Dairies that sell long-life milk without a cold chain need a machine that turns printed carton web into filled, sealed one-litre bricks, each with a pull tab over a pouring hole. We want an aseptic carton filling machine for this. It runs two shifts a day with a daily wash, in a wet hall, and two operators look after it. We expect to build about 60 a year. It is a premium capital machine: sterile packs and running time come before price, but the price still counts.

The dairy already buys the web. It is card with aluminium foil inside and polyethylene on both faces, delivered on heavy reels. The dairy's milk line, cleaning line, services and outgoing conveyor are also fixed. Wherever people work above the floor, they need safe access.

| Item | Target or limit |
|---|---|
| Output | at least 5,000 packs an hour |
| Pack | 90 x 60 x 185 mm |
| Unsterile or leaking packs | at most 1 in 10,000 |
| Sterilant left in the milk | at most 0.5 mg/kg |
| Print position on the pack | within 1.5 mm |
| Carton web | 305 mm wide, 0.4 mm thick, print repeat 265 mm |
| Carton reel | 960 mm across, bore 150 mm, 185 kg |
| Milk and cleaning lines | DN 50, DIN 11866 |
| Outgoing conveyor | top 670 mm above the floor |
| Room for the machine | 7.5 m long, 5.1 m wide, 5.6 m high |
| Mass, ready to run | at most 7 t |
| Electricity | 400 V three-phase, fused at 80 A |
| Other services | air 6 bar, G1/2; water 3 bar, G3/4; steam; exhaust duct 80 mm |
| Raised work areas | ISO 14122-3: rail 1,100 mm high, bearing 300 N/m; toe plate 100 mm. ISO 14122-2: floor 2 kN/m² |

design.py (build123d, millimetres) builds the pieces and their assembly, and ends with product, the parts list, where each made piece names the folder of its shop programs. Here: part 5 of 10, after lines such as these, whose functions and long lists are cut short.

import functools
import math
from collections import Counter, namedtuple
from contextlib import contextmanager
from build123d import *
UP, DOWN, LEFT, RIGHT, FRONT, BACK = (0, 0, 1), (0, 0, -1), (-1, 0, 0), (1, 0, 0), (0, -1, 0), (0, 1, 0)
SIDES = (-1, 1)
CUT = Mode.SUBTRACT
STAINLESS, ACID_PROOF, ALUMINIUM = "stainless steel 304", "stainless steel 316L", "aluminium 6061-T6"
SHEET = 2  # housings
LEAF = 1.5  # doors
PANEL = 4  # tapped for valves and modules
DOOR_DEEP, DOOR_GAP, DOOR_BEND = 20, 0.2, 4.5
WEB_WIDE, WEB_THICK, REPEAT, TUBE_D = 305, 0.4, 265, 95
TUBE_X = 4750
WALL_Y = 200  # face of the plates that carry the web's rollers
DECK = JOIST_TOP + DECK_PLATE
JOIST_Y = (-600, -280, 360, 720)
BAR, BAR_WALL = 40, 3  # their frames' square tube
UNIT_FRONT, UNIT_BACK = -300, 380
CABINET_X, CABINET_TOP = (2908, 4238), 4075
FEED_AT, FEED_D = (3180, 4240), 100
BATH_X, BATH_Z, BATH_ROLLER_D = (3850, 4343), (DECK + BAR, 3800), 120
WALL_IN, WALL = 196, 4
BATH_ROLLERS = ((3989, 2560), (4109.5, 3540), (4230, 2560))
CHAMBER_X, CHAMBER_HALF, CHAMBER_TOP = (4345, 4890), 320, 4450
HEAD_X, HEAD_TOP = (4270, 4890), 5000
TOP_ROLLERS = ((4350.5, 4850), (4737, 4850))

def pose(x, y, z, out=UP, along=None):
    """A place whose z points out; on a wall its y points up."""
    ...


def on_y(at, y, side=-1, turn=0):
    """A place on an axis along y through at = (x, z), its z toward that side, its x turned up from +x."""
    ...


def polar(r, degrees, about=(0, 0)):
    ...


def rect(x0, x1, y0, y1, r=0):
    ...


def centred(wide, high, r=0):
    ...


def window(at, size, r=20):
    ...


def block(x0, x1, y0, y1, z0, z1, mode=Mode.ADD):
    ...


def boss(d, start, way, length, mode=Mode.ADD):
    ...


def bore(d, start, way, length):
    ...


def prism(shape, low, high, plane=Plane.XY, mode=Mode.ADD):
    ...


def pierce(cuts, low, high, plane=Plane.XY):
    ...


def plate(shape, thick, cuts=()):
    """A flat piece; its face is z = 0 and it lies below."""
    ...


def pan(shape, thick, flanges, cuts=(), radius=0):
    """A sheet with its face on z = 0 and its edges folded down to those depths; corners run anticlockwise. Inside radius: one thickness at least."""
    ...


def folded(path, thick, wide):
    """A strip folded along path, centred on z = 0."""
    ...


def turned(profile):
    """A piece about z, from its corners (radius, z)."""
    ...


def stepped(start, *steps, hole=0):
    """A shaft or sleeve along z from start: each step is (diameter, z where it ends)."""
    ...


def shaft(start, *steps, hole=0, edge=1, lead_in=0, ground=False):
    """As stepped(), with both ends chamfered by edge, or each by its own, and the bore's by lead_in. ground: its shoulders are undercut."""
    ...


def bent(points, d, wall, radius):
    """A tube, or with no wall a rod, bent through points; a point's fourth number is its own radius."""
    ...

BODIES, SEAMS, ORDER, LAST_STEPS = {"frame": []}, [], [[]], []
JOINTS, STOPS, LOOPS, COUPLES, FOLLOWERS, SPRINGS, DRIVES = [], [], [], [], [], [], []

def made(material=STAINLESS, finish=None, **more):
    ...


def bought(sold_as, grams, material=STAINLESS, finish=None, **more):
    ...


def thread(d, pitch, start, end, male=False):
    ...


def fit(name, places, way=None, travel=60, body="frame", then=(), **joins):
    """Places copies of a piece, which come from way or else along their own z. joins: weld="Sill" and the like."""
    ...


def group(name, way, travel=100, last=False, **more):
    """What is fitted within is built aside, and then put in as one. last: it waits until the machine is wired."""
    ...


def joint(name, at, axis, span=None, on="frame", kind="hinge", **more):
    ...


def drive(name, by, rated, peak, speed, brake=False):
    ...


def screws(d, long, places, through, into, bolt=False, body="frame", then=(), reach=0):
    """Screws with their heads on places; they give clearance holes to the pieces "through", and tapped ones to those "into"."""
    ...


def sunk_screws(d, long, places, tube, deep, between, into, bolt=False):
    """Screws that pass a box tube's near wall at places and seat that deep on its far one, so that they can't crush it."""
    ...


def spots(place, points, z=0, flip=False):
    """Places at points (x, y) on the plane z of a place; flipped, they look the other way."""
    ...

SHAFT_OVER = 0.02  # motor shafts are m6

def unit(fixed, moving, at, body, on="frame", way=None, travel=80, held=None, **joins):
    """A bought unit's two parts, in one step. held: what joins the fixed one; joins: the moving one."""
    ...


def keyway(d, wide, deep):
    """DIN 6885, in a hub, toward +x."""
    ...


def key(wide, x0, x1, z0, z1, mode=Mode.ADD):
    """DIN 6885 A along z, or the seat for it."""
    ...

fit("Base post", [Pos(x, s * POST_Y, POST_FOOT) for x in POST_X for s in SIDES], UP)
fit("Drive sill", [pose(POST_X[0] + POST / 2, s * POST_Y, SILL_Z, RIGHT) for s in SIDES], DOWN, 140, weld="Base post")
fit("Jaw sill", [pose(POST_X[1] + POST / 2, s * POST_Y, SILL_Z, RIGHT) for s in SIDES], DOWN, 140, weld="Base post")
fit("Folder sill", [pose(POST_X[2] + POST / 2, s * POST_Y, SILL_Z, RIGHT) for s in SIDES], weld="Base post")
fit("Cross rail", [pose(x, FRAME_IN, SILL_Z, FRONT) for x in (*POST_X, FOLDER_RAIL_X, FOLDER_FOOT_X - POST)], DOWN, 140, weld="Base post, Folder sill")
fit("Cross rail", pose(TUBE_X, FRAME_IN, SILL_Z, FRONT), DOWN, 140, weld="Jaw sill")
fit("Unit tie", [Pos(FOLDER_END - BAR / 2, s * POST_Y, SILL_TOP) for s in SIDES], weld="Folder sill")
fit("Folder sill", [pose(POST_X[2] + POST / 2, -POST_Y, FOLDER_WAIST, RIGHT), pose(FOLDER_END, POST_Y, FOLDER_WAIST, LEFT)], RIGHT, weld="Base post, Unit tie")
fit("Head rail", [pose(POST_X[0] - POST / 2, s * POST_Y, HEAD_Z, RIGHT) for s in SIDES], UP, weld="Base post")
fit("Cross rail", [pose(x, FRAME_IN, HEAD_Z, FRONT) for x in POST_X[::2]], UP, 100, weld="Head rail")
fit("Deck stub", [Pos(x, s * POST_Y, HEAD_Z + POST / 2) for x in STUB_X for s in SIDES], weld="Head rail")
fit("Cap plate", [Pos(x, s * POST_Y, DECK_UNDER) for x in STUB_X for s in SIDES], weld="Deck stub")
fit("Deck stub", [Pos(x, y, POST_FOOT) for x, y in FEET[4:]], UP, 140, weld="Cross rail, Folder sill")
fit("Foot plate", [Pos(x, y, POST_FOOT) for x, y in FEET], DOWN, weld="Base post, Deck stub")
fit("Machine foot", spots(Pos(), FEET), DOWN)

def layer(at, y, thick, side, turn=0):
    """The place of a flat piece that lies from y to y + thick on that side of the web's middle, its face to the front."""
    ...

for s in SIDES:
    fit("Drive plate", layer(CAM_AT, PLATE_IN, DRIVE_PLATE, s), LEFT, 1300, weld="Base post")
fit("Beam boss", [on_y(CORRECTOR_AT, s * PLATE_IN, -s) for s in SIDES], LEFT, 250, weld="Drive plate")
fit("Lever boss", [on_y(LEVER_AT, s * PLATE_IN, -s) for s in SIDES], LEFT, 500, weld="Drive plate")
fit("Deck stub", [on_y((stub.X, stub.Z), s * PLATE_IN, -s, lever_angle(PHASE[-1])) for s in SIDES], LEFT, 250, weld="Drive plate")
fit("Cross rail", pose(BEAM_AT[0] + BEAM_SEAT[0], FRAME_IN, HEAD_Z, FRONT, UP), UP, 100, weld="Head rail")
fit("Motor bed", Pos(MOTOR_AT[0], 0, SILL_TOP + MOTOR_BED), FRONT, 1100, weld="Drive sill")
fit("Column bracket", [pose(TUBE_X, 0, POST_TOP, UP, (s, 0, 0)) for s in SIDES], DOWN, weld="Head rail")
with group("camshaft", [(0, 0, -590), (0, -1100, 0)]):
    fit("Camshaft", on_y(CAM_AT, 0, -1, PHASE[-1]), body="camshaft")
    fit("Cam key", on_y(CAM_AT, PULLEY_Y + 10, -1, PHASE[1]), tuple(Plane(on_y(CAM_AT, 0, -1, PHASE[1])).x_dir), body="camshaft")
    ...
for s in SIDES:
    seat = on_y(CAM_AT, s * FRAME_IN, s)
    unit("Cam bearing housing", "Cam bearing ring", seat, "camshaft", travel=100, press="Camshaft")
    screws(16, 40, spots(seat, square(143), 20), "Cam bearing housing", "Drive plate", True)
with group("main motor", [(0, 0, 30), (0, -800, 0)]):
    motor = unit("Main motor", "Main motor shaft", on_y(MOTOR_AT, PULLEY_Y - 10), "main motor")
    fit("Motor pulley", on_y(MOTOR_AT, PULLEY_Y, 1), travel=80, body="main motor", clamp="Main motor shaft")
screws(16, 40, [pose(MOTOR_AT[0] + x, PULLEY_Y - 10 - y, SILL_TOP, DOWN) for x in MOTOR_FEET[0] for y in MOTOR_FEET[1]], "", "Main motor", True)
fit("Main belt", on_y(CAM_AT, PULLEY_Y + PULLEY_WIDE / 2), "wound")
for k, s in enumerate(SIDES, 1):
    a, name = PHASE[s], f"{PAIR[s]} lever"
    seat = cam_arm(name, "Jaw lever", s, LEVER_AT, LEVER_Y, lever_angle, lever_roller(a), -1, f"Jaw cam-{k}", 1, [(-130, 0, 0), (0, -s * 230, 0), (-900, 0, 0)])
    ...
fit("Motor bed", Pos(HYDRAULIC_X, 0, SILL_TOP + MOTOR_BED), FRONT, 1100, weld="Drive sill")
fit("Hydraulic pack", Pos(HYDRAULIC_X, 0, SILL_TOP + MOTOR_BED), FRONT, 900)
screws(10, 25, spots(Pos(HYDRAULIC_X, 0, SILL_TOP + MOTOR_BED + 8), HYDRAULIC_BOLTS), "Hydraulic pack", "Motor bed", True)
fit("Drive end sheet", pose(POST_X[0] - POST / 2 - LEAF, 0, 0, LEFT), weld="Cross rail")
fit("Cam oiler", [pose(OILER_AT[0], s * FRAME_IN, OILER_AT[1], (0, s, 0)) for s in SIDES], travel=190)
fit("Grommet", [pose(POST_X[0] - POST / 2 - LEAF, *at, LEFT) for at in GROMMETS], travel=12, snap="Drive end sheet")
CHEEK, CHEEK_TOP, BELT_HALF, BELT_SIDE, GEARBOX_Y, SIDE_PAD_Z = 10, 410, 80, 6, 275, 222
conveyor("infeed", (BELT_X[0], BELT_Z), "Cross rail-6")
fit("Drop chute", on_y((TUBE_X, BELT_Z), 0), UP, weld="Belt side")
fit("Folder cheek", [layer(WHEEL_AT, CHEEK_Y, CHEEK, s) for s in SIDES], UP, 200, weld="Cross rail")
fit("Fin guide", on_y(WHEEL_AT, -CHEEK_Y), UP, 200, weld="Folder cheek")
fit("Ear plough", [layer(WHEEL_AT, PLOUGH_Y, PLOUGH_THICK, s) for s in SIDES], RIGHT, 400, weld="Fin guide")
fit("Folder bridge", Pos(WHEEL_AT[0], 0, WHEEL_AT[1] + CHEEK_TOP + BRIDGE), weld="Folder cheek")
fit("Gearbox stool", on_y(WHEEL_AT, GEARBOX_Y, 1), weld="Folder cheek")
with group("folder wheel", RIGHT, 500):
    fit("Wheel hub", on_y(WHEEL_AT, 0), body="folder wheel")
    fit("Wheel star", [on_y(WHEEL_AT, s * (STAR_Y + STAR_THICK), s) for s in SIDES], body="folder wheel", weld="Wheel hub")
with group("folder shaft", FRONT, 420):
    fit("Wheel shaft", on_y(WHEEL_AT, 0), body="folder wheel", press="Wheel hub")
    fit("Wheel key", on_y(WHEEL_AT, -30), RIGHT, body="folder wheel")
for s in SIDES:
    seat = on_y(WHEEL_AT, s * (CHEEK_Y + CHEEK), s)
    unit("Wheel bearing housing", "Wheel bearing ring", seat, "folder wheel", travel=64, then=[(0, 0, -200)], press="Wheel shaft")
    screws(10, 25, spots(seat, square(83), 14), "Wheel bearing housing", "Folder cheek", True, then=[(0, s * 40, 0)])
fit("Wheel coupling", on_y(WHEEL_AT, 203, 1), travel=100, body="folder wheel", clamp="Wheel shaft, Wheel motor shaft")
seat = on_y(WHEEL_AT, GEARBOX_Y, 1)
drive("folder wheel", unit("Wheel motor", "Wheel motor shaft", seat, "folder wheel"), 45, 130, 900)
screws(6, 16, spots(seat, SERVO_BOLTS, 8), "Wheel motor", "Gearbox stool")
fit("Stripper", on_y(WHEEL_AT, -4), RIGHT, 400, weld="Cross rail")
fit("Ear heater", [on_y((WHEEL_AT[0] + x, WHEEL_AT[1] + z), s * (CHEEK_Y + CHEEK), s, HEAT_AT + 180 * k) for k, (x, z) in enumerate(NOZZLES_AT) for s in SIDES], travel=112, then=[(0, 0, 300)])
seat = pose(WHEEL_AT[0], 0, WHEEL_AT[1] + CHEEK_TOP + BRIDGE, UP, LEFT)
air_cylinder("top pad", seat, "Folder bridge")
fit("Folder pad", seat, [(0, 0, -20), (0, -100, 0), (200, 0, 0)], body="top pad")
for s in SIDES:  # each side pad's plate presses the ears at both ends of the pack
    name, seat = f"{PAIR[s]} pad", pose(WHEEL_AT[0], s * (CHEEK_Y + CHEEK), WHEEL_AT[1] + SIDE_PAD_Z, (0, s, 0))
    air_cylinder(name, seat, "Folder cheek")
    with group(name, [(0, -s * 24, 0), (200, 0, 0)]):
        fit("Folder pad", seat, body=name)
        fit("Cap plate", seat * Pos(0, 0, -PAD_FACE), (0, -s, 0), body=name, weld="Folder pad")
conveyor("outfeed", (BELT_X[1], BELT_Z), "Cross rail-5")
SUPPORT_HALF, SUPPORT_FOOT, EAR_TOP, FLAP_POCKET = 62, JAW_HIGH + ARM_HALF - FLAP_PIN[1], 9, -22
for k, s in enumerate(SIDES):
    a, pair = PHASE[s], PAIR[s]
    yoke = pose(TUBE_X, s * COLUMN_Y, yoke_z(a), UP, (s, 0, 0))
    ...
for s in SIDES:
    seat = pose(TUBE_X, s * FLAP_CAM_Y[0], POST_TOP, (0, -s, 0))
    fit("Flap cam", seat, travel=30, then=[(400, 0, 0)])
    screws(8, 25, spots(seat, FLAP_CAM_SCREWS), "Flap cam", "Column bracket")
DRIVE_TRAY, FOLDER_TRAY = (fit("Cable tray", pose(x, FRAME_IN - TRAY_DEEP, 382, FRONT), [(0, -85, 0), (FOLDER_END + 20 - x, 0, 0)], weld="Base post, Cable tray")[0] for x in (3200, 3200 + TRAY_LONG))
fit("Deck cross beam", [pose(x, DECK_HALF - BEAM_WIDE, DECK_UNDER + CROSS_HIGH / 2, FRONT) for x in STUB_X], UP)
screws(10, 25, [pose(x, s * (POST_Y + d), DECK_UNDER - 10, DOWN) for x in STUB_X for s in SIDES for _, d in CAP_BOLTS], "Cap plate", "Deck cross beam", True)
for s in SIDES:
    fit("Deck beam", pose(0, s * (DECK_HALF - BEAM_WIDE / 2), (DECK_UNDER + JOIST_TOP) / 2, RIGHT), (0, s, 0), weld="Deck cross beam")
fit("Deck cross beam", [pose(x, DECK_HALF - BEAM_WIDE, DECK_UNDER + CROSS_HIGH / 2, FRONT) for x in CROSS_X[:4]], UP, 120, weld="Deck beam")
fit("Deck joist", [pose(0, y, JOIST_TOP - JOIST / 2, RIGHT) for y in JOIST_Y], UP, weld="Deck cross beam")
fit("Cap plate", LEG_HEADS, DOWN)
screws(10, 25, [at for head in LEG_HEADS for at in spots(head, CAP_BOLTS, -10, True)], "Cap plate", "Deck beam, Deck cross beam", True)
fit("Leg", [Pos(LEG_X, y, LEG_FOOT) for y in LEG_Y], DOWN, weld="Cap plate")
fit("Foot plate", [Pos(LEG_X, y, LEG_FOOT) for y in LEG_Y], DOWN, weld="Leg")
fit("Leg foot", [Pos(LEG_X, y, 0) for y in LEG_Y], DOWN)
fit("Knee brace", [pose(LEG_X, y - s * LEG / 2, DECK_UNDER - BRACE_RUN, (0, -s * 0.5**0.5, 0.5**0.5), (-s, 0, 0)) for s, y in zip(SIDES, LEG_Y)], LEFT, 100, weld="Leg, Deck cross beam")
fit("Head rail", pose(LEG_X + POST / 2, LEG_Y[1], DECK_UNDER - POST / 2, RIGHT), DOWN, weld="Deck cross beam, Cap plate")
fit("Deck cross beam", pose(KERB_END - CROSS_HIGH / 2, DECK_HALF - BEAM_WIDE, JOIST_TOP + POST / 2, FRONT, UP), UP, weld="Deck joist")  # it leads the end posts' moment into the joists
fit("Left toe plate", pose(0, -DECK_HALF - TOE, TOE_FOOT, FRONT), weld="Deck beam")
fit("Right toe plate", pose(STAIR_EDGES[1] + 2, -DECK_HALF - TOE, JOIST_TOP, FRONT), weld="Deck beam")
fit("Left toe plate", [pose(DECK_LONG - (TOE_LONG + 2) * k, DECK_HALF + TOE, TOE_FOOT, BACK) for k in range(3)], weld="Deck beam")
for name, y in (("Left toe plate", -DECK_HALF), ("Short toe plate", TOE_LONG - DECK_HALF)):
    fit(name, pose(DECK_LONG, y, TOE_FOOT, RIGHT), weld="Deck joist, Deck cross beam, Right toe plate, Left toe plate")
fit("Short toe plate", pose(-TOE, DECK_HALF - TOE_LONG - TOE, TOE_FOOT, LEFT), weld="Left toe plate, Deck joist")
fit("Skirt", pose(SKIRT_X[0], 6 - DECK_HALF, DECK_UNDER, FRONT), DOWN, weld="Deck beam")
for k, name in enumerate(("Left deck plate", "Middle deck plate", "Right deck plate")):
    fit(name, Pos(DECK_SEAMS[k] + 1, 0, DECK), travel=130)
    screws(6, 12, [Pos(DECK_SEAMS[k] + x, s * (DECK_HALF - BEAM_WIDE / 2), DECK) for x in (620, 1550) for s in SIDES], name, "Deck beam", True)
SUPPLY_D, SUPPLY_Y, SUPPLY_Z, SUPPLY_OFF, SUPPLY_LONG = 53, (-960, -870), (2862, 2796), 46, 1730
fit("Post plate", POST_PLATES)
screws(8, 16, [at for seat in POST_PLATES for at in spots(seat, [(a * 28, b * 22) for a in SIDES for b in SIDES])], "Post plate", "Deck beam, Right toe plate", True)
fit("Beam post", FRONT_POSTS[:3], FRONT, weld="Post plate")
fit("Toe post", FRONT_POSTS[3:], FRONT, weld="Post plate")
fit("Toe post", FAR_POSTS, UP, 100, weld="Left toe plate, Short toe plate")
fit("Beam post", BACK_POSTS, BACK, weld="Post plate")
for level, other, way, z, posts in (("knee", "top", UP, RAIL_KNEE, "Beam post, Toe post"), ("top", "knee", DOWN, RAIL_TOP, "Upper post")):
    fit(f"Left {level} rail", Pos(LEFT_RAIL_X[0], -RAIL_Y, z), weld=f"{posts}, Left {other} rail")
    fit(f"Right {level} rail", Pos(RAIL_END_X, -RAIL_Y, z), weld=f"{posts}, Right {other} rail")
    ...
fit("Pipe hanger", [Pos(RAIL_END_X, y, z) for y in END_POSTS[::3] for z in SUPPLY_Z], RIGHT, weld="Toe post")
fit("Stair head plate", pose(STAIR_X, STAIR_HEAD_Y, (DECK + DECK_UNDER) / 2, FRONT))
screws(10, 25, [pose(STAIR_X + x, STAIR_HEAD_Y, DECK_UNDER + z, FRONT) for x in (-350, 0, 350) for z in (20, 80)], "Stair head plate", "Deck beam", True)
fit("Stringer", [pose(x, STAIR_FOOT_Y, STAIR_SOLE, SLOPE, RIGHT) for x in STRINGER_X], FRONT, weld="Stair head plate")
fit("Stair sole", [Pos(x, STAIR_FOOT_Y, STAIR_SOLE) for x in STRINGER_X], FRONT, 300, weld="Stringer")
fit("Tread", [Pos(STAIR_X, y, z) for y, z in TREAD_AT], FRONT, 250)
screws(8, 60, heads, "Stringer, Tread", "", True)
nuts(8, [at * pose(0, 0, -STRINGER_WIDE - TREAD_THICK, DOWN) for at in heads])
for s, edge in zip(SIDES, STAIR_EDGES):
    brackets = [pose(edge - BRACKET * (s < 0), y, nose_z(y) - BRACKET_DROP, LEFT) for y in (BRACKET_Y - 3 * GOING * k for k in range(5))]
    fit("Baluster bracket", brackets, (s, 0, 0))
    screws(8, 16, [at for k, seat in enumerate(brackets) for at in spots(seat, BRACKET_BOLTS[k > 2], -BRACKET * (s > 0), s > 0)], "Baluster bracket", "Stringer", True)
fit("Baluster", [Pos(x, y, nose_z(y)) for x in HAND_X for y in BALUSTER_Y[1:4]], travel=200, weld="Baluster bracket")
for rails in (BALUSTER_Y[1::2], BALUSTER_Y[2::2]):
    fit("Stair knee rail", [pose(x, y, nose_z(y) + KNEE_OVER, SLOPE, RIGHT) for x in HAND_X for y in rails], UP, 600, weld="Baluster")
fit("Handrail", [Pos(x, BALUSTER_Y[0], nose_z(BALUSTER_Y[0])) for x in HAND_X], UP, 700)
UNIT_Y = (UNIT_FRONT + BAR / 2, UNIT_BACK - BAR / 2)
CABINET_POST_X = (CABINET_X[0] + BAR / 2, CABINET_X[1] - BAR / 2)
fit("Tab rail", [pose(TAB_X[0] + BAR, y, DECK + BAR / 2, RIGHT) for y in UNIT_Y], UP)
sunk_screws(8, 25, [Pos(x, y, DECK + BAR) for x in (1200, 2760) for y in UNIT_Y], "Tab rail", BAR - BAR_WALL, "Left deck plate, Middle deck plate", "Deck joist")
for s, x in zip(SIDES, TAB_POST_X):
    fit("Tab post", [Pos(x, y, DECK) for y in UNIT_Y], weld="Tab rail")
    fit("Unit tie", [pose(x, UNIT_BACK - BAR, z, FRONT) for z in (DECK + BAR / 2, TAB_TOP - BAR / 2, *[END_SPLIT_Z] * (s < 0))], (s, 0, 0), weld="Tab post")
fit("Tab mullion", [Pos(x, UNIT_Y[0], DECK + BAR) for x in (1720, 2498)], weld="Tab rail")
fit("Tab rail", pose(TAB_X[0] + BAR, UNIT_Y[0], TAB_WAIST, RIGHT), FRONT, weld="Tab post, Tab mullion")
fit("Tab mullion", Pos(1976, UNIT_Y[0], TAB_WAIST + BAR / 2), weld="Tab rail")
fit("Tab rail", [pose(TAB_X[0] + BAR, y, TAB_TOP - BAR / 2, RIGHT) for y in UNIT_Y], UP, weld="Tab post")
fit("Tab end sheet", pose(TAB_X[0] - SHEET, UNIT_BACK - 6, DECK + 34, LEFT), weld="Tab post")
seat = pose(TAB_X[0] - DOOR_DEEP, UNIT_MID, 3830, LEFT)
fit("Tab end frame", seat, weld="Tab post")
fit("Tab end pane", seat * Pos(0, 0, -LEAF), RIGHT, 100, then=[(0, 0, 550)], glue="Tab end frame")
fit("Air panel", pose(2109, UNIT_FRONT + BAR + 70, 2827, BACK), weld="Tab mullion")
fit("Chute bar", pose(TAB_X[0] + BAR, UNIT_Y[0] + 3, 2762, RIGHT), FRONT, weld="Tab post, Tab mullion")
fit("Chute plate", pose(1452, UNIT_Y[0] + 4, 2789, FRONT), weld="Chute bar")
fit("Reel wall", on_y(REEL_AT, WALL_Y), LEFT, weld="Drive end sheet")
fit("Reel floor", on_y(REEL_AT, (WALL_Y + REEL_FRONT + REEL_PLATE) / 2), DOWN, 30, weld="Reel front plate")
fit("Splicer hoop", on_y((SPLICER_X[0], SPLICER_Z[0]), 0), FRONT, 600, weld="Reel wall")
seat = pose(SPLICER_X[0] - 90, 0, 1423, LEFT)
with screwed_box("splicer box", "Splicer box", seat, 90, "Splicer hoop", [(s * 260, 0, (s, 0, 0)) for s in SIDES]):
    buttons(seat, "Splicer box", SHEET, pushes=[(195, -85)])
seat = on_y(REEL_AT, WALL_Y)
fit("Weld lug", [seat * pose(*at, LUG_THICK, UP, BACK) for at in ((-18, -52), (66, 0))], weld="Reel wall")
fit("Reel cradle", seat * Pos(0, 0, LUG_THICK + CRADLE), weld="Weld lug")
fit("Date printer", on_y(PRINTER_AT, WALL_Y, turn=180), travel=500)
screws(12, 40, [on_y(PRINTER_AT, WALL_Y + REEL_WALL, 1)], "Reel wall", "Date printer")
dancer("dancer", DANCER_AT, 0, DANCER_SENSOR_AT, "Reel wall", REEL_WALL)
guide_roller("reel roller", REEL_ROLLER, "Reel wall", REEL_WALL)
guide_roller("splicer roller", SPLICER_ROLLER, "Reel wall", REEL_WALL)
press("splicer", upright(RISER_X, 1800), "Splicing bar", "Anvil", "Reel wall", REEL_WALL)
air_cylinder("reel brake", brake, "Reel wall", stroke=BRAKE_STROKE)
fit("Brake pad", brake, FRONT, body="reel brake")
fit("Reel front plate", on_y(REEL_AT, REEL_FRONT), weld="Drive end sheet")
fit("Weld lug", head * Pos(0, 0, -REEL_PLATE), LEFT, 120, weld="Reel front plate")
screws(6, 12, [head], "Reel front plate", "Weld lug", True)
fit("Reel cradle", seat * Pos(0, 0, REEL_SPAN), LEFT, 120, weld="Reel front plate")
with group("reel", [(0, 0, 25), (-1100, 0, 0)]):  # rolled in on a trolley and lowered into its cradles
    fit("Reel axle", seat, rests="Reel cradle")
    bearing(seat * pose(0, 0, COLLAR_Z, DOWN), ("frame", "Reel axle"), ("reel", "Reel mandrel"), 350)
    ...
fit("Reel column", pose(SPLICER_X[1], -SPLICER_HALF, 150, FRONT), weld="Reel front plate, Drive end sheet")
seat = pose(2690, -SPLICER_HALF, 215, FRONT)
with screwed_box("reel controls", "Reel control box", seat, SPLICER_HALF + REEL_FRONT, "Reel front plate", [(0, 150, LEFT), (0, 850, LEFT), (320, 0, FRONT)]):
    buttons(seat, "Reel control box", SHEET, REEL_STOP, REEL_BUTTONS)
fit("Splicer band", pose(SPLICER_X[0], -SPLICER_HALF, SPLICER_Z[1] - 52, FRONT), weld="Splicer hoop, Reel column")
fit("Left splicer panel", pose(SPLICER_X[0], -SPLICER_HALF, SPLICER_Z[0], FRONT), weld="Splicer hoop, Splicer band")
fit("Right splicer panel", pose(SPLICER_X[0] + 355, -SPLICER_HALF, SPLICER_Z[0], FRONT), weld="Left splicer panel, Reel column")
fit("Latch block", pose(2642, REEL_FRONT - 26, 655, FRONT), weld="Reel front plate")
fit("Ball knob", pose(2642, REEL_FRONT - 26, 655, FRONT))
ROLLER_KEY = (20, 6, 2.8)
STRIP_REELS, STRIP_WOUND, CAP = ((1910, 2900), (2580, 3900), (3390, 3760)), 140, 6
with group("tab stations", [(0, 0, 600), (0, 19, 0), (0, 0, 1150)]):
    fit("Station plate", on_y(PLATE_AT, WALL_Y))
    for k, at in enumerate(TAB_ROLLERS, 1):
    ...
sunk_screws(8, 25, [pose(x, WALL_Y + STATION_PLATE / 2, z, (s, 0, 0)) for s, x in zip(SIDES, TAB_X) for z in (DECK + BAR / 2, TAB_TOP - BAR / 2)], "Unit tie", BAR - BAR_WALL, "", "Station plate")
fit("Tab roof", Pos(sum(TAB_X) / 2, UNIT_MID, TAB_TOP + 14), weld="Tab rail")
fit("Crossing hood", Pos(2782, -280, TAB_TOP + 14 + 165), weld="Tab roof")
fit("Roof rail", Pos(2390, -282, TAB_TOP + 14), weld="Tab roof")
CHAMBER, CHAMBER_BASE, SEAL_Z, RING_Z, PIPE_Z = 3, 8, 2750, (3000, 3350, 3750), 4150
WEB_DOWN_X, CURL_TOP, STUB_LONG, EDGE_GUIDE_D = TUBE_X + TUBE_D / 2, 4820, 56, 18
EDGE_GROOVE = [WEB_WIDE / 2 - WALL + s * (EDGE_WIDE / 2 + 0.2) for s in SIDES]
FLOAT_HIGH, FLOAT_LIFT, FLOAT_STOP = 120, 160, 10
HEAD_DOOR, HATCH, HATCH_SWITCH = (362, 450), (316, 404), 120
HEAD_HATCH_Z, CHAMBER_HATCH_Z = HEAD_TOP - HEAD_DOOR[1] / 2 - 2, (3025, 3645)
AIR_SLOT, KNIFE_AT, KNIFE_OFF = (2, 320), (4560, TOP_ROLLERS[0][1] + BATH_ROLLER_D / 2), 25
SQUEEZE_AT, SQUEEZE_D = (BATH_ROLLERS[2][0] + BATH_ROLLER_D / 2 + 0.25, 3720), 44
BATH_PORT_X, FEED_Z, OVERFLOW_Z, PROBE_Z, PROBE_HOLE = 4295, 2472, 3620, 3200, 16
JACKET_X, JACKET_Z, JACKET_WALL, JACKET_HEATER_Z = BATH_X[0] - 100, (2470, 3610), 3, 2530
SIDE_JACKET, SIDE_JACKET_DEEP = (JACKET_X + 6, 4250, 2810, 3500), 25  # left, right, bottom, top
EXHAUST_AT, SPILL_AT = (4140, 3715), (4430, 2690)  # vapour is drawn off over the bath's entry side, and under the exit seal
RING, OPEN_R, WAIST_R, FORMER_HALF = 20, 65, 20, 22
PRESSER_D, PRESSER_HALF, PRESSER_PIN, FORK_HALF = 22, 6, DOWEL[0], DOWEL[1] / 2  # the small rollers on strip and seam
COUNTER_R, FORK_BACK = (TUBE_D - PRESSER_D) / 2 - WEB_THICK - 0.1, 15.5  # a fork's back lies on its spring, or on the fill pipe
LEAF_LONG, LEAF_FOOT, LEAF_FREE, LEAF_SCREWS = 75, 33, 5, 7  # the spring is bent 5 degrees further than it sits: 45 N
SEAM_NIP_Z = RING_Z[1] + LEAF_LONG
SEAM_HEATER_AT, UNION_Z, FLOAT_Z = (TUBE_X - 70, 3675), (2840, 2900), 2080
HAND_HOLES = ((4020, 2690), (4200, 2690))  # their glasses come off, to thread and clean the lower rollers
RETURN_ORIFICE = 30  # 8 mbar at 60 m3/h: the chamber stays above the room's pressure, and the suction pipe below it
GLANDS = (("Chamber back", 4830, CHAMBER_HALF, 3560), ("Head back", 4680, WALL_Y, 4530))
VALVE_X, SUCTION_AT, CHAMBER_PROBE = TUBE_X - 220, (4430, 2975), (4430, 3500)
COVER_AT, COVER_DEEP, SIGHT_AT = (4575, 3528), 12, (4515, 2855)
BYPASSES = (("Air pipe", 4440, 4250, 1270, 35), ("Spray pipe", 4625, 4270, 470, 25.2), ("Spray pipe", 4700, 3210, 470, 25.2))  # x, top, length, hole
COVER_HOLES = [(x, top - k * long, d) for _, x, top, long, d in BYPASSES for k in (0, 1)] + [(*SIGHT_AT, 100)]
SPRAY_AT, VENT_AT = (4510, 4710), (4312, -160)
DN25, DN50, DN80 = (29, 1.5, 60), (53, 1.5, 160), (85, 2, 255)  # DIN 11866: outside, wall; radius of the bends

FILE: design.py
@made("silicone", "white rubber")
def make_squeeze_sleeve():
    return stepped(-165, (SQUEEZE_D, 165), hole=33.5)


@made(ACID_PROOF)
def make_bath_trough():
    return folded([(0, BATH_Z[1] - BATH_Z[0]), (0, 0), (BATH_X[1] - BATH_X[0] - 3, 0)], 3, 2 * WALL_IN)


@made(ACID_PROOF)
def make_bath_end():
    return plate(rect(-WALL_IN, WALL_IN, 0, CHAMBER_TOP - BATH_Z[0]), 3)


@made(ACID_PROOF)
def make_bath_lid():
    return pan(rect(-4.2, HEAD_X[0] - BATH_X[0] - 2.5, -WALL_Y - 4.2, WALL_Y + 4.2), SHEET, (25, 0, 25, 25), [rect(28, 58, -165, 165, 5)])


CHAMBER_WIDE, CHAMBER_HIGH = CHAMBER_X[1] - CHAMBER_X[0], CHAMBER_TOP - WALL - DECK - CHAMBER_BASE
CHAMBER_MID = CHAMBER_TOP - WALL - CHAMBER_HIGH / 2


def chamber_holes(side, holes):
    for x, z, d in holes:
        bore(d, (x - CHAMBER_X[0], side * CHAMBER_HALF, z - CHAMBER_MID), (0, -side, 0), CHAMBER)


@made(ACID_PROOF)
def make_chamber_front():
    with BuildPart() as part:
        add(folded([(0, 0), (0, -CHAMBER_HALF), (CHAMBER_WIDE, -CHAMBER_HALF), (CHAMBER_WIDE, CHAMBER_HALF - CHAMBER)], CHAMBER, CHAMBER_HIGH))
        pierce([window((0, z - CHAMBER_MID), HATCH, 15) for z in CHAMBER_HATCH_Z], CHAMBER_WIDE - CHAMBER, CHAMBER_WIDE, Plane.YZ)
        chamber_holes(-1, COVER_HOLES)
    return part.part


@made(ACID_PROOF)
def make_chamber_back():
    with BuildPart() as part:
        add(folded([(CHAMBER_WIDE, CHAMBER_HALF), (0, CHAMBER_HALF), (0, 0)], CHAMBER, CHAMBER_HIGH))
        chamber_holes(1, [(VALVE_X, PIPE_Z, 38), (*SUCTION_AT, RETURN_ORIFICE), (*SPILL_AT, DN50[0] - 2 * DN50[1]), (*CHAMBER_PROBE, PROBE_HOLE), (*SEAM_HEATER_AT, 17)])
    return part.part


@made(ACID_PROOF)
def make_chamber_base():
    """It is also the floor of the tank, the separator and the air heater."""
    (left, right), front = CHAMBER_X, -CHAMBER_HALF
    shape = [(left, front, 0), (right, front, 0), (right, 385, 20), (5090, 385, 20), (5090, 1045, 20), (3290, 1045, 20), (3290, 690, 20), (left, 690, 20)]
    return plate([(x - TUBE_X, y, r) for x, y, r in shape], CHAMBER_BASE, [(0, 0, 160)])


@made(ACID_PROOF)
def make_chamber_floor():
    return plate(rect(CHAMBER_X[0] + CHAMBER - TUBE_X, CHAMBER_X[1] - CHAMBER - TUBE_X, CHAMBER - CHAMBER_HALF, CHAMBER_HALF - CHAMBER, CHAMBER), 8, [(0, 0, 115)])


@made(ACID_PROOF)
def make_chamber_roof():
    return plate(rect(BATH_X[1] - CHAMBER_X[0], HEAD_X[1] - CHAMBER_X[0], -CHAMBER_HALF, CHAMBER_HALF), WALL, [rect(60, 490, -180, 180, 20)])


@made(ACID_PROOF)
def make_chamber_cover():
    """Pipes and sight glass pass through it to the chamber's wall."""
    return pan(centred(365, 1650), LEAF, COVER_DEEP, [(x - COVER_AT[0], z - COVER_AT[1], d + 3.4) for x, z, d in COVER_HOLES], DOOR_BEND)


def head_side(holes):
    return plate(rect(0, HEAD_X[1] - HEAD_X[0], 0, HEAD_TOP - CHAMBER_TOP), WALL, [(x - HEAD_X[0], z - CHAMBER_TOP, d) for x, z, d in holes])


@made(ACID_PROOF)
def make_head_front():
    return head_side([(*TOP_ROLLERS[0], 50.6), (*SPRAY_AT, 10)])


@made(ACID_PROOF)
def make_head_back():
    return head_side([(KNIFE_AT[0], KNIFE_AT[1] + s * KNIFE_OFF, 30) for s in SIDES])


@made(ACID_PROOF)
def make_head_hoop():
    """Its long leg is the shaft's wall. The foot dips 60 under the liquid, which so seals the sterile zone up to 6 mbar."""
    wide, high, ledge = HEAD_X[1] - HEAD_X[0], HEAD_TOP - CHAMBER_TOP, BATH_Z[1] - CHAMBER_TOP
    with BuildPart() as part:
        add(folded([(wide, 0), (wide, high), (0, high), (0, ledge), (-46, ledge), (-46, OVERFLOW_Z - 60 - CHAMBER_TOP)], SHEET, 2 * WALL_IN))
        pierce([window((HEAD_HATCH_Z - CHAMBER_TOP, 0), HATCH[::-1], 15)], 0, wide, Plane.YZ)
        bore(PROBE_HOLE, (VENT_AT[0] - HEAD_X[0], high, -VENT_AT[1]), FRONT, SHEET)
    return part.part


@made(ACID_PROOF)
def make_air_knife():
    with BuildPart() as part:
        add(stepped(-WALL_IN, (38, WALL_IN), hole=34))
        key(AIR_SLOT[0], 0, 20, -AIR_SLOT[1] / 2, AIR_SLOT[1] / 2, CUT)
    return part.part


def former_seats(r):
    """The three rollers round a tube of that radius, z along their pins."""
    return [Rot(0, 0, 60 + 120 * k) * pose(r + 0.1 + WAIST_R, 0, 0, BACK) for k in range(3)]


def forming_ring(r, lug=False):
    """A ring with three forks, on an arm that reaches the chamber's back wall; the lug takes the seam roller's spring."""
    throat = r + 2 * WAIST_R + 5
    with BuildPart() as part:
        prism((0, 0, 2 * r + 52), -RING / 2, RING / 2)
        block(20, 95, r + 15, CHAMBER_HALF - CHAMBER, -RING / 2, RING / 2)
        if lug:
            prism(rect(0, r + 55, -18, 18, 6), -RING / 2, RING / 2)
        forks = [Plane.XY.rotated((0, 0, 60 + 120 * k)) for k in range(3)]
        for fork in forks:
            prism(rect(0, throat + RING, -SUPPORT_HALF, SUPPORT_HALF, 10), -RING / 2, RING / 2, fork)
        for fork in forks:
            pierce([rect(0, throat, -FORMER_HALF - 0.3, FORMER_HALF + 0.3, 2)], -RING / 2, RING / 2, fork)
        bore(2 * r + 4, (0, 0, -RING / 2), UP, RING)
        with Locations(*former_seats(r)):
            Cylinder(4, 2 * SUPPORT_HALF, mode=CUT)
    return part.part


@made("PEEK", "#8a7a5c plastic")
def make_forming_roller():
    with BuildPart() as part:
        add(stepped(-FORMER_HALF, (46, FORMER_HALF), hole=8.1))
        Torus(WAIST_R + OPEN_R, OPEN_R, mode=CUT)
    return part.part


JET_D, JET_PITCH, JETS = 2.5, 14, 10
SEAM_NOZZLE = ([(0, CHAMBER_HALF - CHAMBER, 0), (0, 205, 0), (-75, 130, 0), (-75, -35, 0), (23, 28, -25), (33.5, 7, -213)], 20, 1.5, 30)


def jet_tube(tube, aim):
    """A hot-air nozzle with a row of jets along its last leg; the web takes 0.3 s to pass them."""
    before, end = (Vector(p) for p in tube[0][-2:])
    back = (before - end).normalized()
    with BuildPart() as part:
        add(bent(*tube))
        for k in range(1, JETS + 1):
            bore(JET_D, tuple(end + back * JET_PITCH * k), tuple((Vector(aim) - back * back.dot(Vector(aim))).normalized()), tube[1])
    return part.part


def capped_nozzle(piece, at, tube, onto):
    before, end = (Vector(p) for p in tube[0][-2:])
    fit(piece, at, weld=onto)
    fit("Nozzle cap", at * pose(*end, tuple((end - before).normalized())) * Pos(0, 0, SHEET), weld=piece)


@made(ACID_PROOF)
def make_seam_nozzle():
    """It reaches in between the web's open edges, and melts the inner face of the one that will lie outside."""
    return jet_tube(SEAM_NOZZLE, polar(1, 157))


@made(ACID_PROOF)
def make_nozzle_cap():
    return plate((0, 0, 23), SHEET)


@made("PEEK", "#8a7a5c plastic")
def make_pressure_roller():  # crowned to the tube's bore
    r, bore_r = PRESSER_D / 2, PRESSER_PIN / 2 + 0.05
    return turned([(bore_r, -PRESSER_HALF), (r - 0.4, -PRESSER_HALF), (r, -2.5), (r, 2.5), (r - 0.4, PRESSER_HALF), (bore_r, PRESSER_HALF)])


@made(ACID_PROOF)
def make_pressure_fork():
    """It lies about its roller's pin, which is along x."""
    gap, throat = PRESSER_HALF + 0.3, -PRESSER_D / 2 - 5
    with BuildPart() as part:
        prism([(-FORK_HALF, -36), (FORK_HALF, -36), (FORK_HALF, 7), (gap, 7), (gap, throat, 4.2), (-gap, throat, 4.2), (-gap, 7), (-FORK_HALF, 7)], -6, FORK_BACK)
        bore(PRESSER_PIN, (-FORK_HALF, 0, 0), RIGHT, 2 * FORK_HALF)
    return part.part


@made("stainless spring steel 301", STAINLESS)
def make_pressure_leaf():
    face, bend, toe = FORK_BACK, 4 * LEAF, LEAF_FOOT + 9
    section = [(-18, face), (-18, face + LEAF), (LEAF - LEAF_LONG, face + LEAF, bend), (LEAF - LEAF_LONG, toe), (-LEAF_LONG, toe), (-LEAF_LONG, face, bend + LEAF)]
    with BuildPart() as part:
        prism(section, -FORK_HALF, FORK_HALF, Plane.YZ)
    return part.part


def forked_roller(name, at, **joins):
    pin = at * pose(0, 0, 0, RIGHT)
    fit("Pressure fork", at, **joins)
    fit("Pressure roller", pin, tuple(Plane(at).y_dir), 25, name)
    fit("Roller pin", pin, travel=30, press="Pressure fork")
    joint(name, pin.position, Plane(pin).z_dir)


def pressure_roller(name, nip, onto):
    """A roller on a leaf spring, whose foot is screwed onto that piece; nip: where it touches, z away from the web."""
    at, way_in = nip * Pos(0, 0, PRESSER_D / 2), [tuple(Plane(nip).z_dir * 60), (0, -450, 0)]
    with group(name, way_in):
        forked_roller(name, at)
        fit("Pressure leaf", at)
        screws(6, 12, spots(at, [(s * LEAF_SCREWS, -27) for s in SIDES], FORK_BACK + LEAF), "Pressure leaf", "Pressure fork", True)
    screws(6, 12, [at * pose(s * LEAF_SCREWS, LEAF - LEAF_LONG, LEAF_FOOT, BACK) for s in SIDES], "Pressure leaf", onto, True, then=way_in)


@bought("magnetic ring float 80 x 120, bore 41.5, electropolished", 190, ACID_PROOF)
def make_float():
    return turned([(20.75, 0), (40, 0, 16), (40, FLOAT_HIGH, 16), (20.75, FLOAT_HIGH)])


@made(ACID_PROOF)
def make_float_stop():
    """A collar that is seal-welded all round the fill pipe."""
    return shaft(0, (54, FLOAT_STOP), hole=FILL_PIPE[1] + 0.1, edge=2)


@bought("magnetostrictive level probe 16 x 400, IO-Link, 24 V, plug M12, with weld-on foot", 480, ACID_PROOF)
def make_level_probe():
    """It reads the float's magnet through the tube."""
    with BuildPart() as part:
        add(stepped(-412, (12, -400), (16, 0)))
        block(-10, 50, -15, 15, 0, 5)
    return part.part


@made(ACID_PROOF)
def make_upper_forming_ring():
    return forming_ring(OPEN_R)


@made(ACID_PROOF)
def make_forming_ring():
    return forming_ring(TUBE_D / 2, lug=True)


@made("silicone", "white rubber")
def make_exit_seal():
    return plate((0, 0, 160), 3, [(0, 0, TUBE_D + 0.2)])


FILL_PIPE, FILL_MOUTH = ([(0, 0, UNION_Z[1] - PIPE_Z), (0, 0, 0), (VALVE_X - TUBE_X, 0, 0), (VALVE_X - TUBE_X, CHAMBER_HALF - CHAMBER, 0)], 41, 1.5, 65), 1780
VALVE_Y, SUPPLY_STEP = CHAMBER_HALF + 100, SUPPLY_Z[0] - SUPPLY_Z[1]


@made(ACID_PROOF)
def make_fill_pipe():  # DIN 11866 DN 40
    return bent(*FILL_PIPE)


@made(ACID_PROOF)
def make_lower_fill_pipe():
    """It comes off with the float to be washed; the dairy's cleaning return is then coupled to the union."""
    return stepped(0, (FILL_PIPE[1], UNION_Z[0] - FILL_MOUTH), hole=FILL_PIPE[1] - 2 * FILL_PIPE[2])


@bought("aseptic screw union DIN 11864-1 A, DN 40, with EPDM O-ring and weld ends", 620, ACID_PROOF)
def make_pipe_union():
    return stepped(0, (FILL_PIPE[1], 14), (78, 35), (65, 44), (FILL_PIPE[1], UNION_Z[1] - UNION_Z[0]), hole=FILL_PIPE[1] - 2 * FILL_PIPE[2])


@bought("aseptic double-seat valve with steam barrier and regulating plug, inlets DN 50 for product and cleaning, outlet DN 40, G1/2 for the dairy's steam and condensate, air to open, positioner 24 V, weld ends", 19000, ACID_PROOF,
        threads=[thread(20.96, 1.814, (s * 70, 0, -100), (s * 55, 0, -100)) for s in SIDES])
def make_product_valve():
    ports = [(41, 0, FRONT, 100)] + [(DN50[0], -SUPPLY_STEP * (k + 1), BACK, 100 + y - SUPPLY_Y[0]) for k, y in enumerate(SUPPLY_Y)]
    with BuildPart() as part:
        add(stepped(-180, (90, 50), (55, 130), (135, 290)))
        for d, z, way, long in ports:
            boss(d, (0, 0, z), way, long)
        for d, z, way, long in ports:
            bore(d - 3, (0, 0, z), way, long)
        for s in SIDES:
            boss(32, (s * 40, 0, -100), (s, 0, 0), 30)
            bore(20.96, (s * 55, 0, -100), (s, 0, 0), 15)  # ISO 228, G1/2
        bore(60, (0, 0, -165), UP, 190)
    return part.part


AIR_PIPE = ([(0, COVER_DEEP, 0), (0, -62, 0), (0, -62, -BYPASSES[0][3]), (0, COVER_DEEP, -BYPASSES[0][3])], 38, 1.5, 57)


@made(ACID_PROOF)
def make_air_pipe():
    return bent(*AIR_PIPE)


SPRAY_PIPE = ([(0, COVER_DEEP + CHAMBER, 0), (0, -44, 0), (0, -44, -BYPASSES[1][3]), (0, COVER_DEEP + CHAMBER, -BYPASSES[1][3])], 25, 1.5, 38)


@made(ACID_PROOF)
def make_spray_pipe():
    return bent(*SPRAY_PIPE)


GRAB_SPAN = 130
GRAB_BAR = ([(0, 0, 0), (0, -45, 0), (GRAB_SPAN, -45, 0), (GRAB_SPAN, 0, 0)], 14, 0, 21)


@made()
def make_grab_bar():
    return bent(*GRAB_BAR)


@made(ACID_PROOF)
def make_port_cap():
    return turned([(0, 0), (48, 0), (48, 10), (30, 10), (30, 24, 5), (0, 24)])


@bought("weld-on sight glass DIN 28120, DN 100, borosilicate", 2600, ACID_PROOF)
def make_sight_port():
    return turned([(50, -COVER_DEEP), (51.5, -COVER_DEEP), (51.5, 0), (85, 0), (85, 24, 4), (60, 24), (60, 16), (0, 16), (0, 6), (50, 6)])


@bought("peroxide spray pot with air-worked filling valve, nozzle and weld saddle, 0.3 l", 900, ACID_PROOF)
def make_spray_pot():
    with BuildPart() as part:
        add(stepped(-125, (16, -100), (56, -85), (48, 75), (56, 95), (20, 125)))
        block(-16, 16, 0, 40, -40, 40)
        bore(6, (0, 0, 0), BACK, 40)
        bore(4, (0, 0, -125), UP, 127)
    return part.part


RELIEF_OUTLET = (26, 0, 73)


@bought("weight-loaded breather valve, opens outward at 5 mbar and inward at 10, weld end, piped outlet", 380, ACID_PROOF)
def make_relief_valve():
    with BuildPart() as part:
        add(stepped(0, (24, 62), (44, 85)))
        bore(PROBE_HOLE, (0, 0, 0), UP, 62)
        boss(20, RELIEF_OUTLET, LEFT, 10)
    return part.part


GLAND_LONG = 14


@bought("hygienic cable gland with silicone insert for two cables of 4.5, in a weld-on socket", 40, ACID_PROOF)
def make_cable_gland():
    return stepped(0, (24, GLAND_LONG), hole=9)


@made(ACID_PROOF)
def make_wet_roller():
    r = BATH_ROLLER_D / 2
    return turned([(r - 4, -170), (r, -170), (r, 170), (r - 4, 170), (r - 4, 145), (r - 5, 145), (r - 5, -145), (r - 4, -145)])


HUB_END = WALL_IN - 4


@made(ACID_PROOF)
def make_wet_hub():
    return stepped(145, (BATH_ROLLER_D - 7.95, 160), (50, HUB_END), hole=30)


@made("PTFE", "white plastic")
def make_wet_bush():
    """Thin, and with room to grow: at 120 C its bore closes by 0.15 and its collar gains 0.05."""
    return stepped(HUB_END - 30, (30.08, HUB_END), (44, WALL_IN - 0.8), hole=25.3)


@made(ACID_PROOF)
def make_stub_axle():
    """As the edge strip's guide, its groove brings the cross-wound strip onto the line of the web's edge."""
    return stepped(WALL_IN - STUB_LONG, (25, EDGE_GROOVE[0]), (EDGE_GUIDE_D, EDGE_GROOVE[1]), (25, WALL_IN))


@made(ACID_PROOF)
def make_top_roller_hub():
    with BuildPart() as part:
        add(stepped(145, (BATH_ROLLER_D - 7.95, 170), (38, 188), hole=20))
        pierce([keyway(*ROLLER_KEY)], 145, 188)
    return part.part


ROLLER_MOTOR = "gear motor 0.18 kW, 90 rpm, 19 N m, flange 75, shaft 20 x 50 with double FKM lip seal, 400 V"
ROLLER_MOTOR_BOLTS = [polar(37.5, 45 + 90 * k) for k in range(4)]
ROLLER_MOTOR_THREADS = [thread(6, 1, (x, y, 0), (x, y, 16)) for x, y in ROLLER_MOTOR_BOLTS]


def roller_motor(section, spigot):
    with BuildPart() as part:
        prism(section, 0, 92)
        add(stepped(-2.5, (spigot, 92), (66, 100)))
        bore(20.1, (0, 0, -2.5), UP, 42.5)
        pierce([(x, y, 6) for x, y in ROLLER_MOTOR_BOLTS], 0, 16)
    return part.part


@bought(ROLLER_MOTOR, 2800, ALUMINIUM, "#d9782d paint", threads=ROLLER_MOTOR_THREADS)
def make_feed_motor():
    return roller_motor(centred(84, 84, 10), 61.95)


@bought(ROLLER_MOTOR, 2800, ALUMINIUM, threads=ROLLER_MOTOR_THREADS)
def make_top_motor():
    return roller_motor((0, 0, 104), 50)


@bought(ROLLER_MOTOR, 230, "steel C45")
def make_roller_motor_shaft():
    with BuildPart() as part:
        boss(20 + SHAFT_OVER, (0, 0, -50), UP, 90)
        block(8, 12.5, -3, 3, -48, -20)
    return part.part


def wet_hubs(name, places):
    fit("Wet hub", places, body=name, press="Wet roller")
    fit("Wet bush", places, body=name, press="Wet hub")


def axle_bolts(at, walls, axle="Wet axle", sides=SIDES, cap=0):
    """Each bolt seals its hole in the wall with a bonded seal."""
    seats = [on_y(at, s * (WALL_Y + cap), s) for s in sides]
    fit("Seal washer", seats, travel=10)
    screws(10, 25, [seat * Pos(0, 0, 2) for seat in seats], walls, axle, True)

def wet_roller(name, at, path, walls, cap=0):
    with group(name, path):
        fit("Wet roller", on_y(at, 0), body=name)
        wet_hubs(name, [on_y(at, 0, s) for s in SIDES])
        fit("Wet axle", on_y(at, 0), travel=400)
    if cap:
        fit("Axle cap", [on_y(at, s * WALL_Y, s) for s in SIDES])
    axle_bolts(at, walls, cap=cap)
    joint(name, (at[0], 0, at[1]), BACK)


cabinet_rails = lambda z: [pose(x - s * BAR, y, z, (-s, 0, 0)) for s, x in zip(SIDES, CABINET_X) for y in UNIT_Y]
fit("Cabinet rail", cabinet_rails(DECK + BAR / 2), UP)
sunk_screws(8, 25, [Pos(x, y, DECK + BAR) for x in (CABINET_X[0] + 132, CABINET_X[1] - 132) for y in UNIT_Y], "Cabinet rail", BAR - BAR_WALL, "Middle deck plate, Right deck plate", "Deck joist")
fit("Unit tie", pose(3900, UNIT_BACK - BAR, DECK + BAR / 2, FRONT), UP, weld="Cabinet rail")
fit("Cabinet post", [Pos(CABINET_POST_X[1], y, DECK) for y in UNIT_Y], weld="Cabinet rail")
fit("Unit tie", pose(CABINET_POST_X[1], UNIT_BACK - BAR, DECK + BAR / 2, FRONT), UP, weld="Cabinet post")
fit("Bath trough", on_y((BATH_X[0], BATH_Z[0]), 0), UP, weld="Unit tie")
fit("Bath end", pose(BATH_X[1], 0, BATH_Z[0], RIGHT), weld="Bath trough")
for s, name in zip(SIDES, ("Bath side", "Bath back")):
    fit(name, layer((BATH_X[0], BATH_Z[0]), WALL_IN, WALL, s), RIGHT, 550, weld="Bath trough, Bath end")
seat = pose(JACKET_X, 0, JACKET_Z[1], LEFT)
fit("Water jacket", seat, weld="Bath trough, Bath back")
fit("Side jacket", on_y((sum(SIDE_JACKET[:2]) / 2, sum(SIDE_JACKET[2:]) / 2), WALL_Y + SIDE_JACKET_DEEP, 1), weld="Bath back")
fit("Immersion heater", on_y(((JACKET_X + BATH_X[0]) / 2, JACKET_HEATER_Z), WALL_Y, 1), travel=600, weld="Bath back")
fit("Relief valve", seat * pose(120, 0, (JACKET_X - BATH_X[0]) / 2, BACK), weld="Water jacket")
fit("Transmitter", on_y((BATH_PORT_X, PROBE_Z), WALL_Y, 1), weld="Bath back")
for k, at in enumerate((BATH_ROLLERS[0], BATH_ROLLERS[2], BATH_ROLLERS[1]), 1):
    wet_roller(f"bath roller {k}", at, [(4110.5 - at[0], 0, 130), (0, 0, 3900 - at[1])], "Bath side, Bath back")
for k, s in enumerate(SIDES[::-1], 1):
    name, at = f"squeeze roller {k}", (SQUEEZE_AT[0] + s * SQUEEZE_D / 2, SQUEEZE_AT[1])
    with group(name, [(-170, 0, 0), (0, 0, 200)]):
        fit("Squeeze roller", on_y(at, 0), body=name)
        fit("Squeeze sleeve", on_y(at, 0), travel=400, body=name, press="Squeeze roller")
        fit("Wet axle", on_y(at, 0), travel=400)
    axle_bolts(at, "Bath side, Bath back")
    joint(name, (at[0], 0, at[1]), BACK)
fit("Sight port", [on_y(at, WALL_Y + COVER_DEEP, 1) for at in HAND_HOLES], [(0, 30, 0), (-30, 0, 0), (0, 0, 1900)], weld="Bath back")
fit("Chamber base", Pos(TUBE_X, 0, DECK + CHAMBER_BASE))
screws(8, 16, [Pos(x, JOIST_Y[k], DECK + CHAMBER_BASE) for x, k in ((4400, 1), (4800, 1), (3700, 3), (5070, 3))], "Chamber base, Right deck plate", "Deck joist", True)
fit("Level probe", pose(TUBE_X + 64, 0, DECK + CHAMBER_BASE), travel=420, weld="Chamber base")
fit("Chamber back", Pos(CHAMBER_X[0], 0, CHAMBER_MID), weld="Chamber base")
fit("Chamber floor", Pos(TUBE_X, 0, SEAL_Z), FRONT, 400, weld="Chamber back")
fit("Exit seal", Pos(TUBE_X, 0, SEAL_Z + 3))
screws(6, 12, spots(Pos(TUBE_X, 0, SEAL_Z + 3), [polar(69, 60 * k + 30) for k in range(6)]), "Exit seal", "Chamber floor", True)
for k, (piece, r, z) in enumerate(zip(("Forming ring", "Forming ring", "Upper forming ring"), (TUBE_D / 2, TUBE_D / 2, OPEN_R), RING_Z)):
    seat = pose(WEB_DOWN_X - r, 0, z - RING / 2, *((DOWN, LEFT) if k else (UP, RIGHT)))  # the lowest has a roller on the seam
    with group(f"forming ring {k + 1}", FRONT, 400):
        fit(piece, seat)
        for n, at in enumerate((seat * at for at in former_seats(r)), 3 * k + 1):
            fit("Forming roller", at, UP, body=f"forming roller {n}")
            fit("Flap pin", at, tuple(Plane(at).z_dir * (1 if n % 3 == 1 else -1)), 2 * SUPPORT_HALF + 5, press=piece)
            joint(f"forming roller {n}", at.position, Plane(at).z_dir)
    screws(8, 25, [seat * pose(x, CHAMBER_HALF, 0, BACK) for x in (35, 80)], "Chamber back", piece)
with group("fill pipe", UP, 2700):
    fit("Fill pipe", Pos(TUBE_X, 0, PIPE_Z), weld="Chamber back")
    for name, s, z in (("counter roller", -1, SEAM_NIP_Z), ("pipe roller", 1, RING_Z[1] - RING / 2)):  # the second hands the seam's load on to the ring's roller
        with group(name, (s, 0, 0)):
            forked_roller(name, pose(TUBE_X + s * COUNTER_R, 0, z, (-s, 0, 0)), weld="Fill pipe")
    fit("Pipe union", Pos(TUBE_X, 0, UNION_Z[0]), DOWN, weld="Fill pipe")
    fit("Lower fill pipe", Pos(TUBE_X, 0, FILL_MOUTH), DOWN, weld="Pipe union")
    upper, = fit("Float stop", Pos(TUBE_X, 0, FLOAT_Z + FLOAT_HIGH + FLOAT_LIFT), DOWN, 620, weld="Lower fill pipe")
    fit("Float", Pos(TUBE_X, 0, FLOAT_Z), DOWN, 450, "float")
    lower, = fit("Float stop", Pos(TUBE_X, 0, FLOAT_Z - FLOAT_STOP), DOWN, 330, weld="Lower fill pipe")
    ORDER[-1][-1]["aside"] = {"Float-1": (0, 0, FLOAT_LIFT - 1)}  # clear of the weld
joint("float", (TUBE_X, 0, FLOAT_Z), UP, (0, FLOAT_LIFT), kind="slide", holds_by="load")
STOPS += [{"joint": "float", "at": at, "between": ["Float-1", collar]} for at, collar in ((0, lower), (FLOAT_LIFT, upper))]
pressure_roller("seam roller", pose(TUBE_X - TUBE_D / 2, 0, SEAM_NIP_Z, LEFT), "Forming ring")
with group("seam nozzle", FRONT, 700):
    capped_nozzle("Seam nozzle", Pos(SEAM_HEATER_AT[0], 0, SEAM_HEATER_AT[1]), SEAM_NOZZLE, "Chamber back")
seat = on_y(SEAM_HEATER_AT, CHAMBER_HALF + CHEEK, 1, 90)
fit("Nozzle arm", seat, weld="Chamber back")
fit("Ear heater", seat, travel=110)  # its 400 C also sterilise the air that it blows in
fit("Product valve", Pos(VALVE_X, VALVE_Y, PIPE_Z), BACK, weld="Chamber back")
fit("Transmitter", on_y(CHAMBER_PROBE, CHAMBER_HALF, 1), weld="Chamber back")
fit("Chamber front", Pos(CHAMBER_X[0], 0, CHAMBER_MID), FRONT, 660, weld="Chamber base, Chamber back, Chamber floor")
fit("Chamber roof", Pos(CHAMBER_X[0], 0, CHAMBER_TOP), weld="Chamber front, Chamber back")
fit("Chamber cover", on_y(COVER_AT, -CHAMBER_HALF - COVER_DEEP), weld="Chamber front")
for name, x, top, *_ in BYPASSES:
    fit(name, Pos(x, -CHAMBER_HALF - COVER_DEEP, top), FRONT, weld="Chamber front")
fit("Grab bar", Pos(4470, -CHAMBER_HALF - COVER_DEEP, 3440), FRONT, weld="Chamber cover")
fit("Sight port", on_y(SIGHT_AT, -CHAMBER_HALF - COVER_DEEP), weld="Chamber front, Chamber cover")
for s, name in zip(SIDES, ("Head front", "Head back")):
    fit(name, layer((HEAD_X[0], CHAMBER_TOP), WALL_IN, WALL, s), (0, s, 0), weld="Chamber roof")
fit("Air knife", [on_y((KNIFE_AT[0], KNIFE_AT[1] + s * KNIFE_OFF), 0, -1, -s * 90) for s in SIDES], UP, 200, weld="Head front, Head back")
fit("Port cap", pose(4635, -WALL_Y, 4552, FRONT), weld="Head front")
fit("Spray pot", Pos(SPRAY_AT[0], -WALL_Y - 40, SPRAY_AT[1]), FRONT, weld="Head front")
wet_roller("bending roller", TOP_ROLLERS[1], [(0, 0, 250)], "Axle cap, Head front, Head back", CAP)
with group("top roller", UP, 250):
    fit("Wet roller", on_y(TOP_ROLLERS[0], 0), body="top roller")
    wet_hubs("top roller", on_y(TOP_ROLLERS[0], 0, 1))
    fit("Top roller hub", on_y(TOP_ROLLERS[0], 0), body="top roller", press="Wet roller")
    fit("Stub axle", on_y(TOP_ROLLERS[0], 0, 1))
axle_bolts(TOP_ROLLERS[0], "Head back", "Stub axle", [1])
seat = on_y(TOP_ROLLERS[0], -WALL_Y)
joint("top roller", seat.position, BACK)
drive("top roller", unit("Top motor", "Roller motor shaft", seat, "top roller", press="Top roller hub"), 19, 30, 540)
screws(6, 16, spots(seat, ROLLER_MOTOR_BOLTS, -WALL, True), "Head front", "Top motor")
fit("Head hoop", on_y((HEAD_X[0], CHAMBER_TOP), 0), UP, 1450, weld="Head front, Head back, Bath side, Bath back")
fit("Relief valve", Pos(*VENT_AT, HEAD_TOP) * Rot(Z=50), weld="Head hoop")
for wall, *at in GLANDS:
    fit("Cable gland", pose(*at, BACK), weld=wall)
fit("Bath lid", Pos(BATH_X[0], 0, BATH_Z[1] + SHEET), rests="Bath side, Bath back")


# ---------------------------------------------------------------- cabinet and canopy

ROOF, FEED_POST, FEED_POST_Y, MULLION_X = 4, 16, -296, sum(CABINET_X) / 2
ROOF_TOP = CABINET_TOP + ROOF
TURN_AT = (3835, 4270)
STRIP_WALL, VALVE_PANEL_Y = 12, -210


@made()
def make_strip_wall():
    return plate(rect(0, MULLION_X - CABINET_X[0] + 12, 0, CABINET_TOP - DECK - 2 * BAR), STRIP_WALL, [rect(330, 600, 100, 450, 30), rect(400, 600, 1000, 1200, 30)])


@made()
def make_valve_panel():
    return pan(centred(CABINET_POST_X[1] - MULLION_X, 1300), PANEL, (0, VALVE_PANEL_Y - UNIT_FRONT - BAR, 0, VALVE_PANEL_Y - UNIT_FRONT - BAR))


@made()
def make_cabinet_roof():
    slots = [rect(x - CABINET_X[0] - 20, x - CABINET_X[0] + 20, -170, 170, 8) for x in (FEED_AT[0] - FEED_D / 2, TURN_AT[0] + 46)]
    return plate(rect(0, CABINET_X[1] - CABINET_X[0], UNIT_FRONT + 1, UNIT_BACK - 1), ROOF, slots)
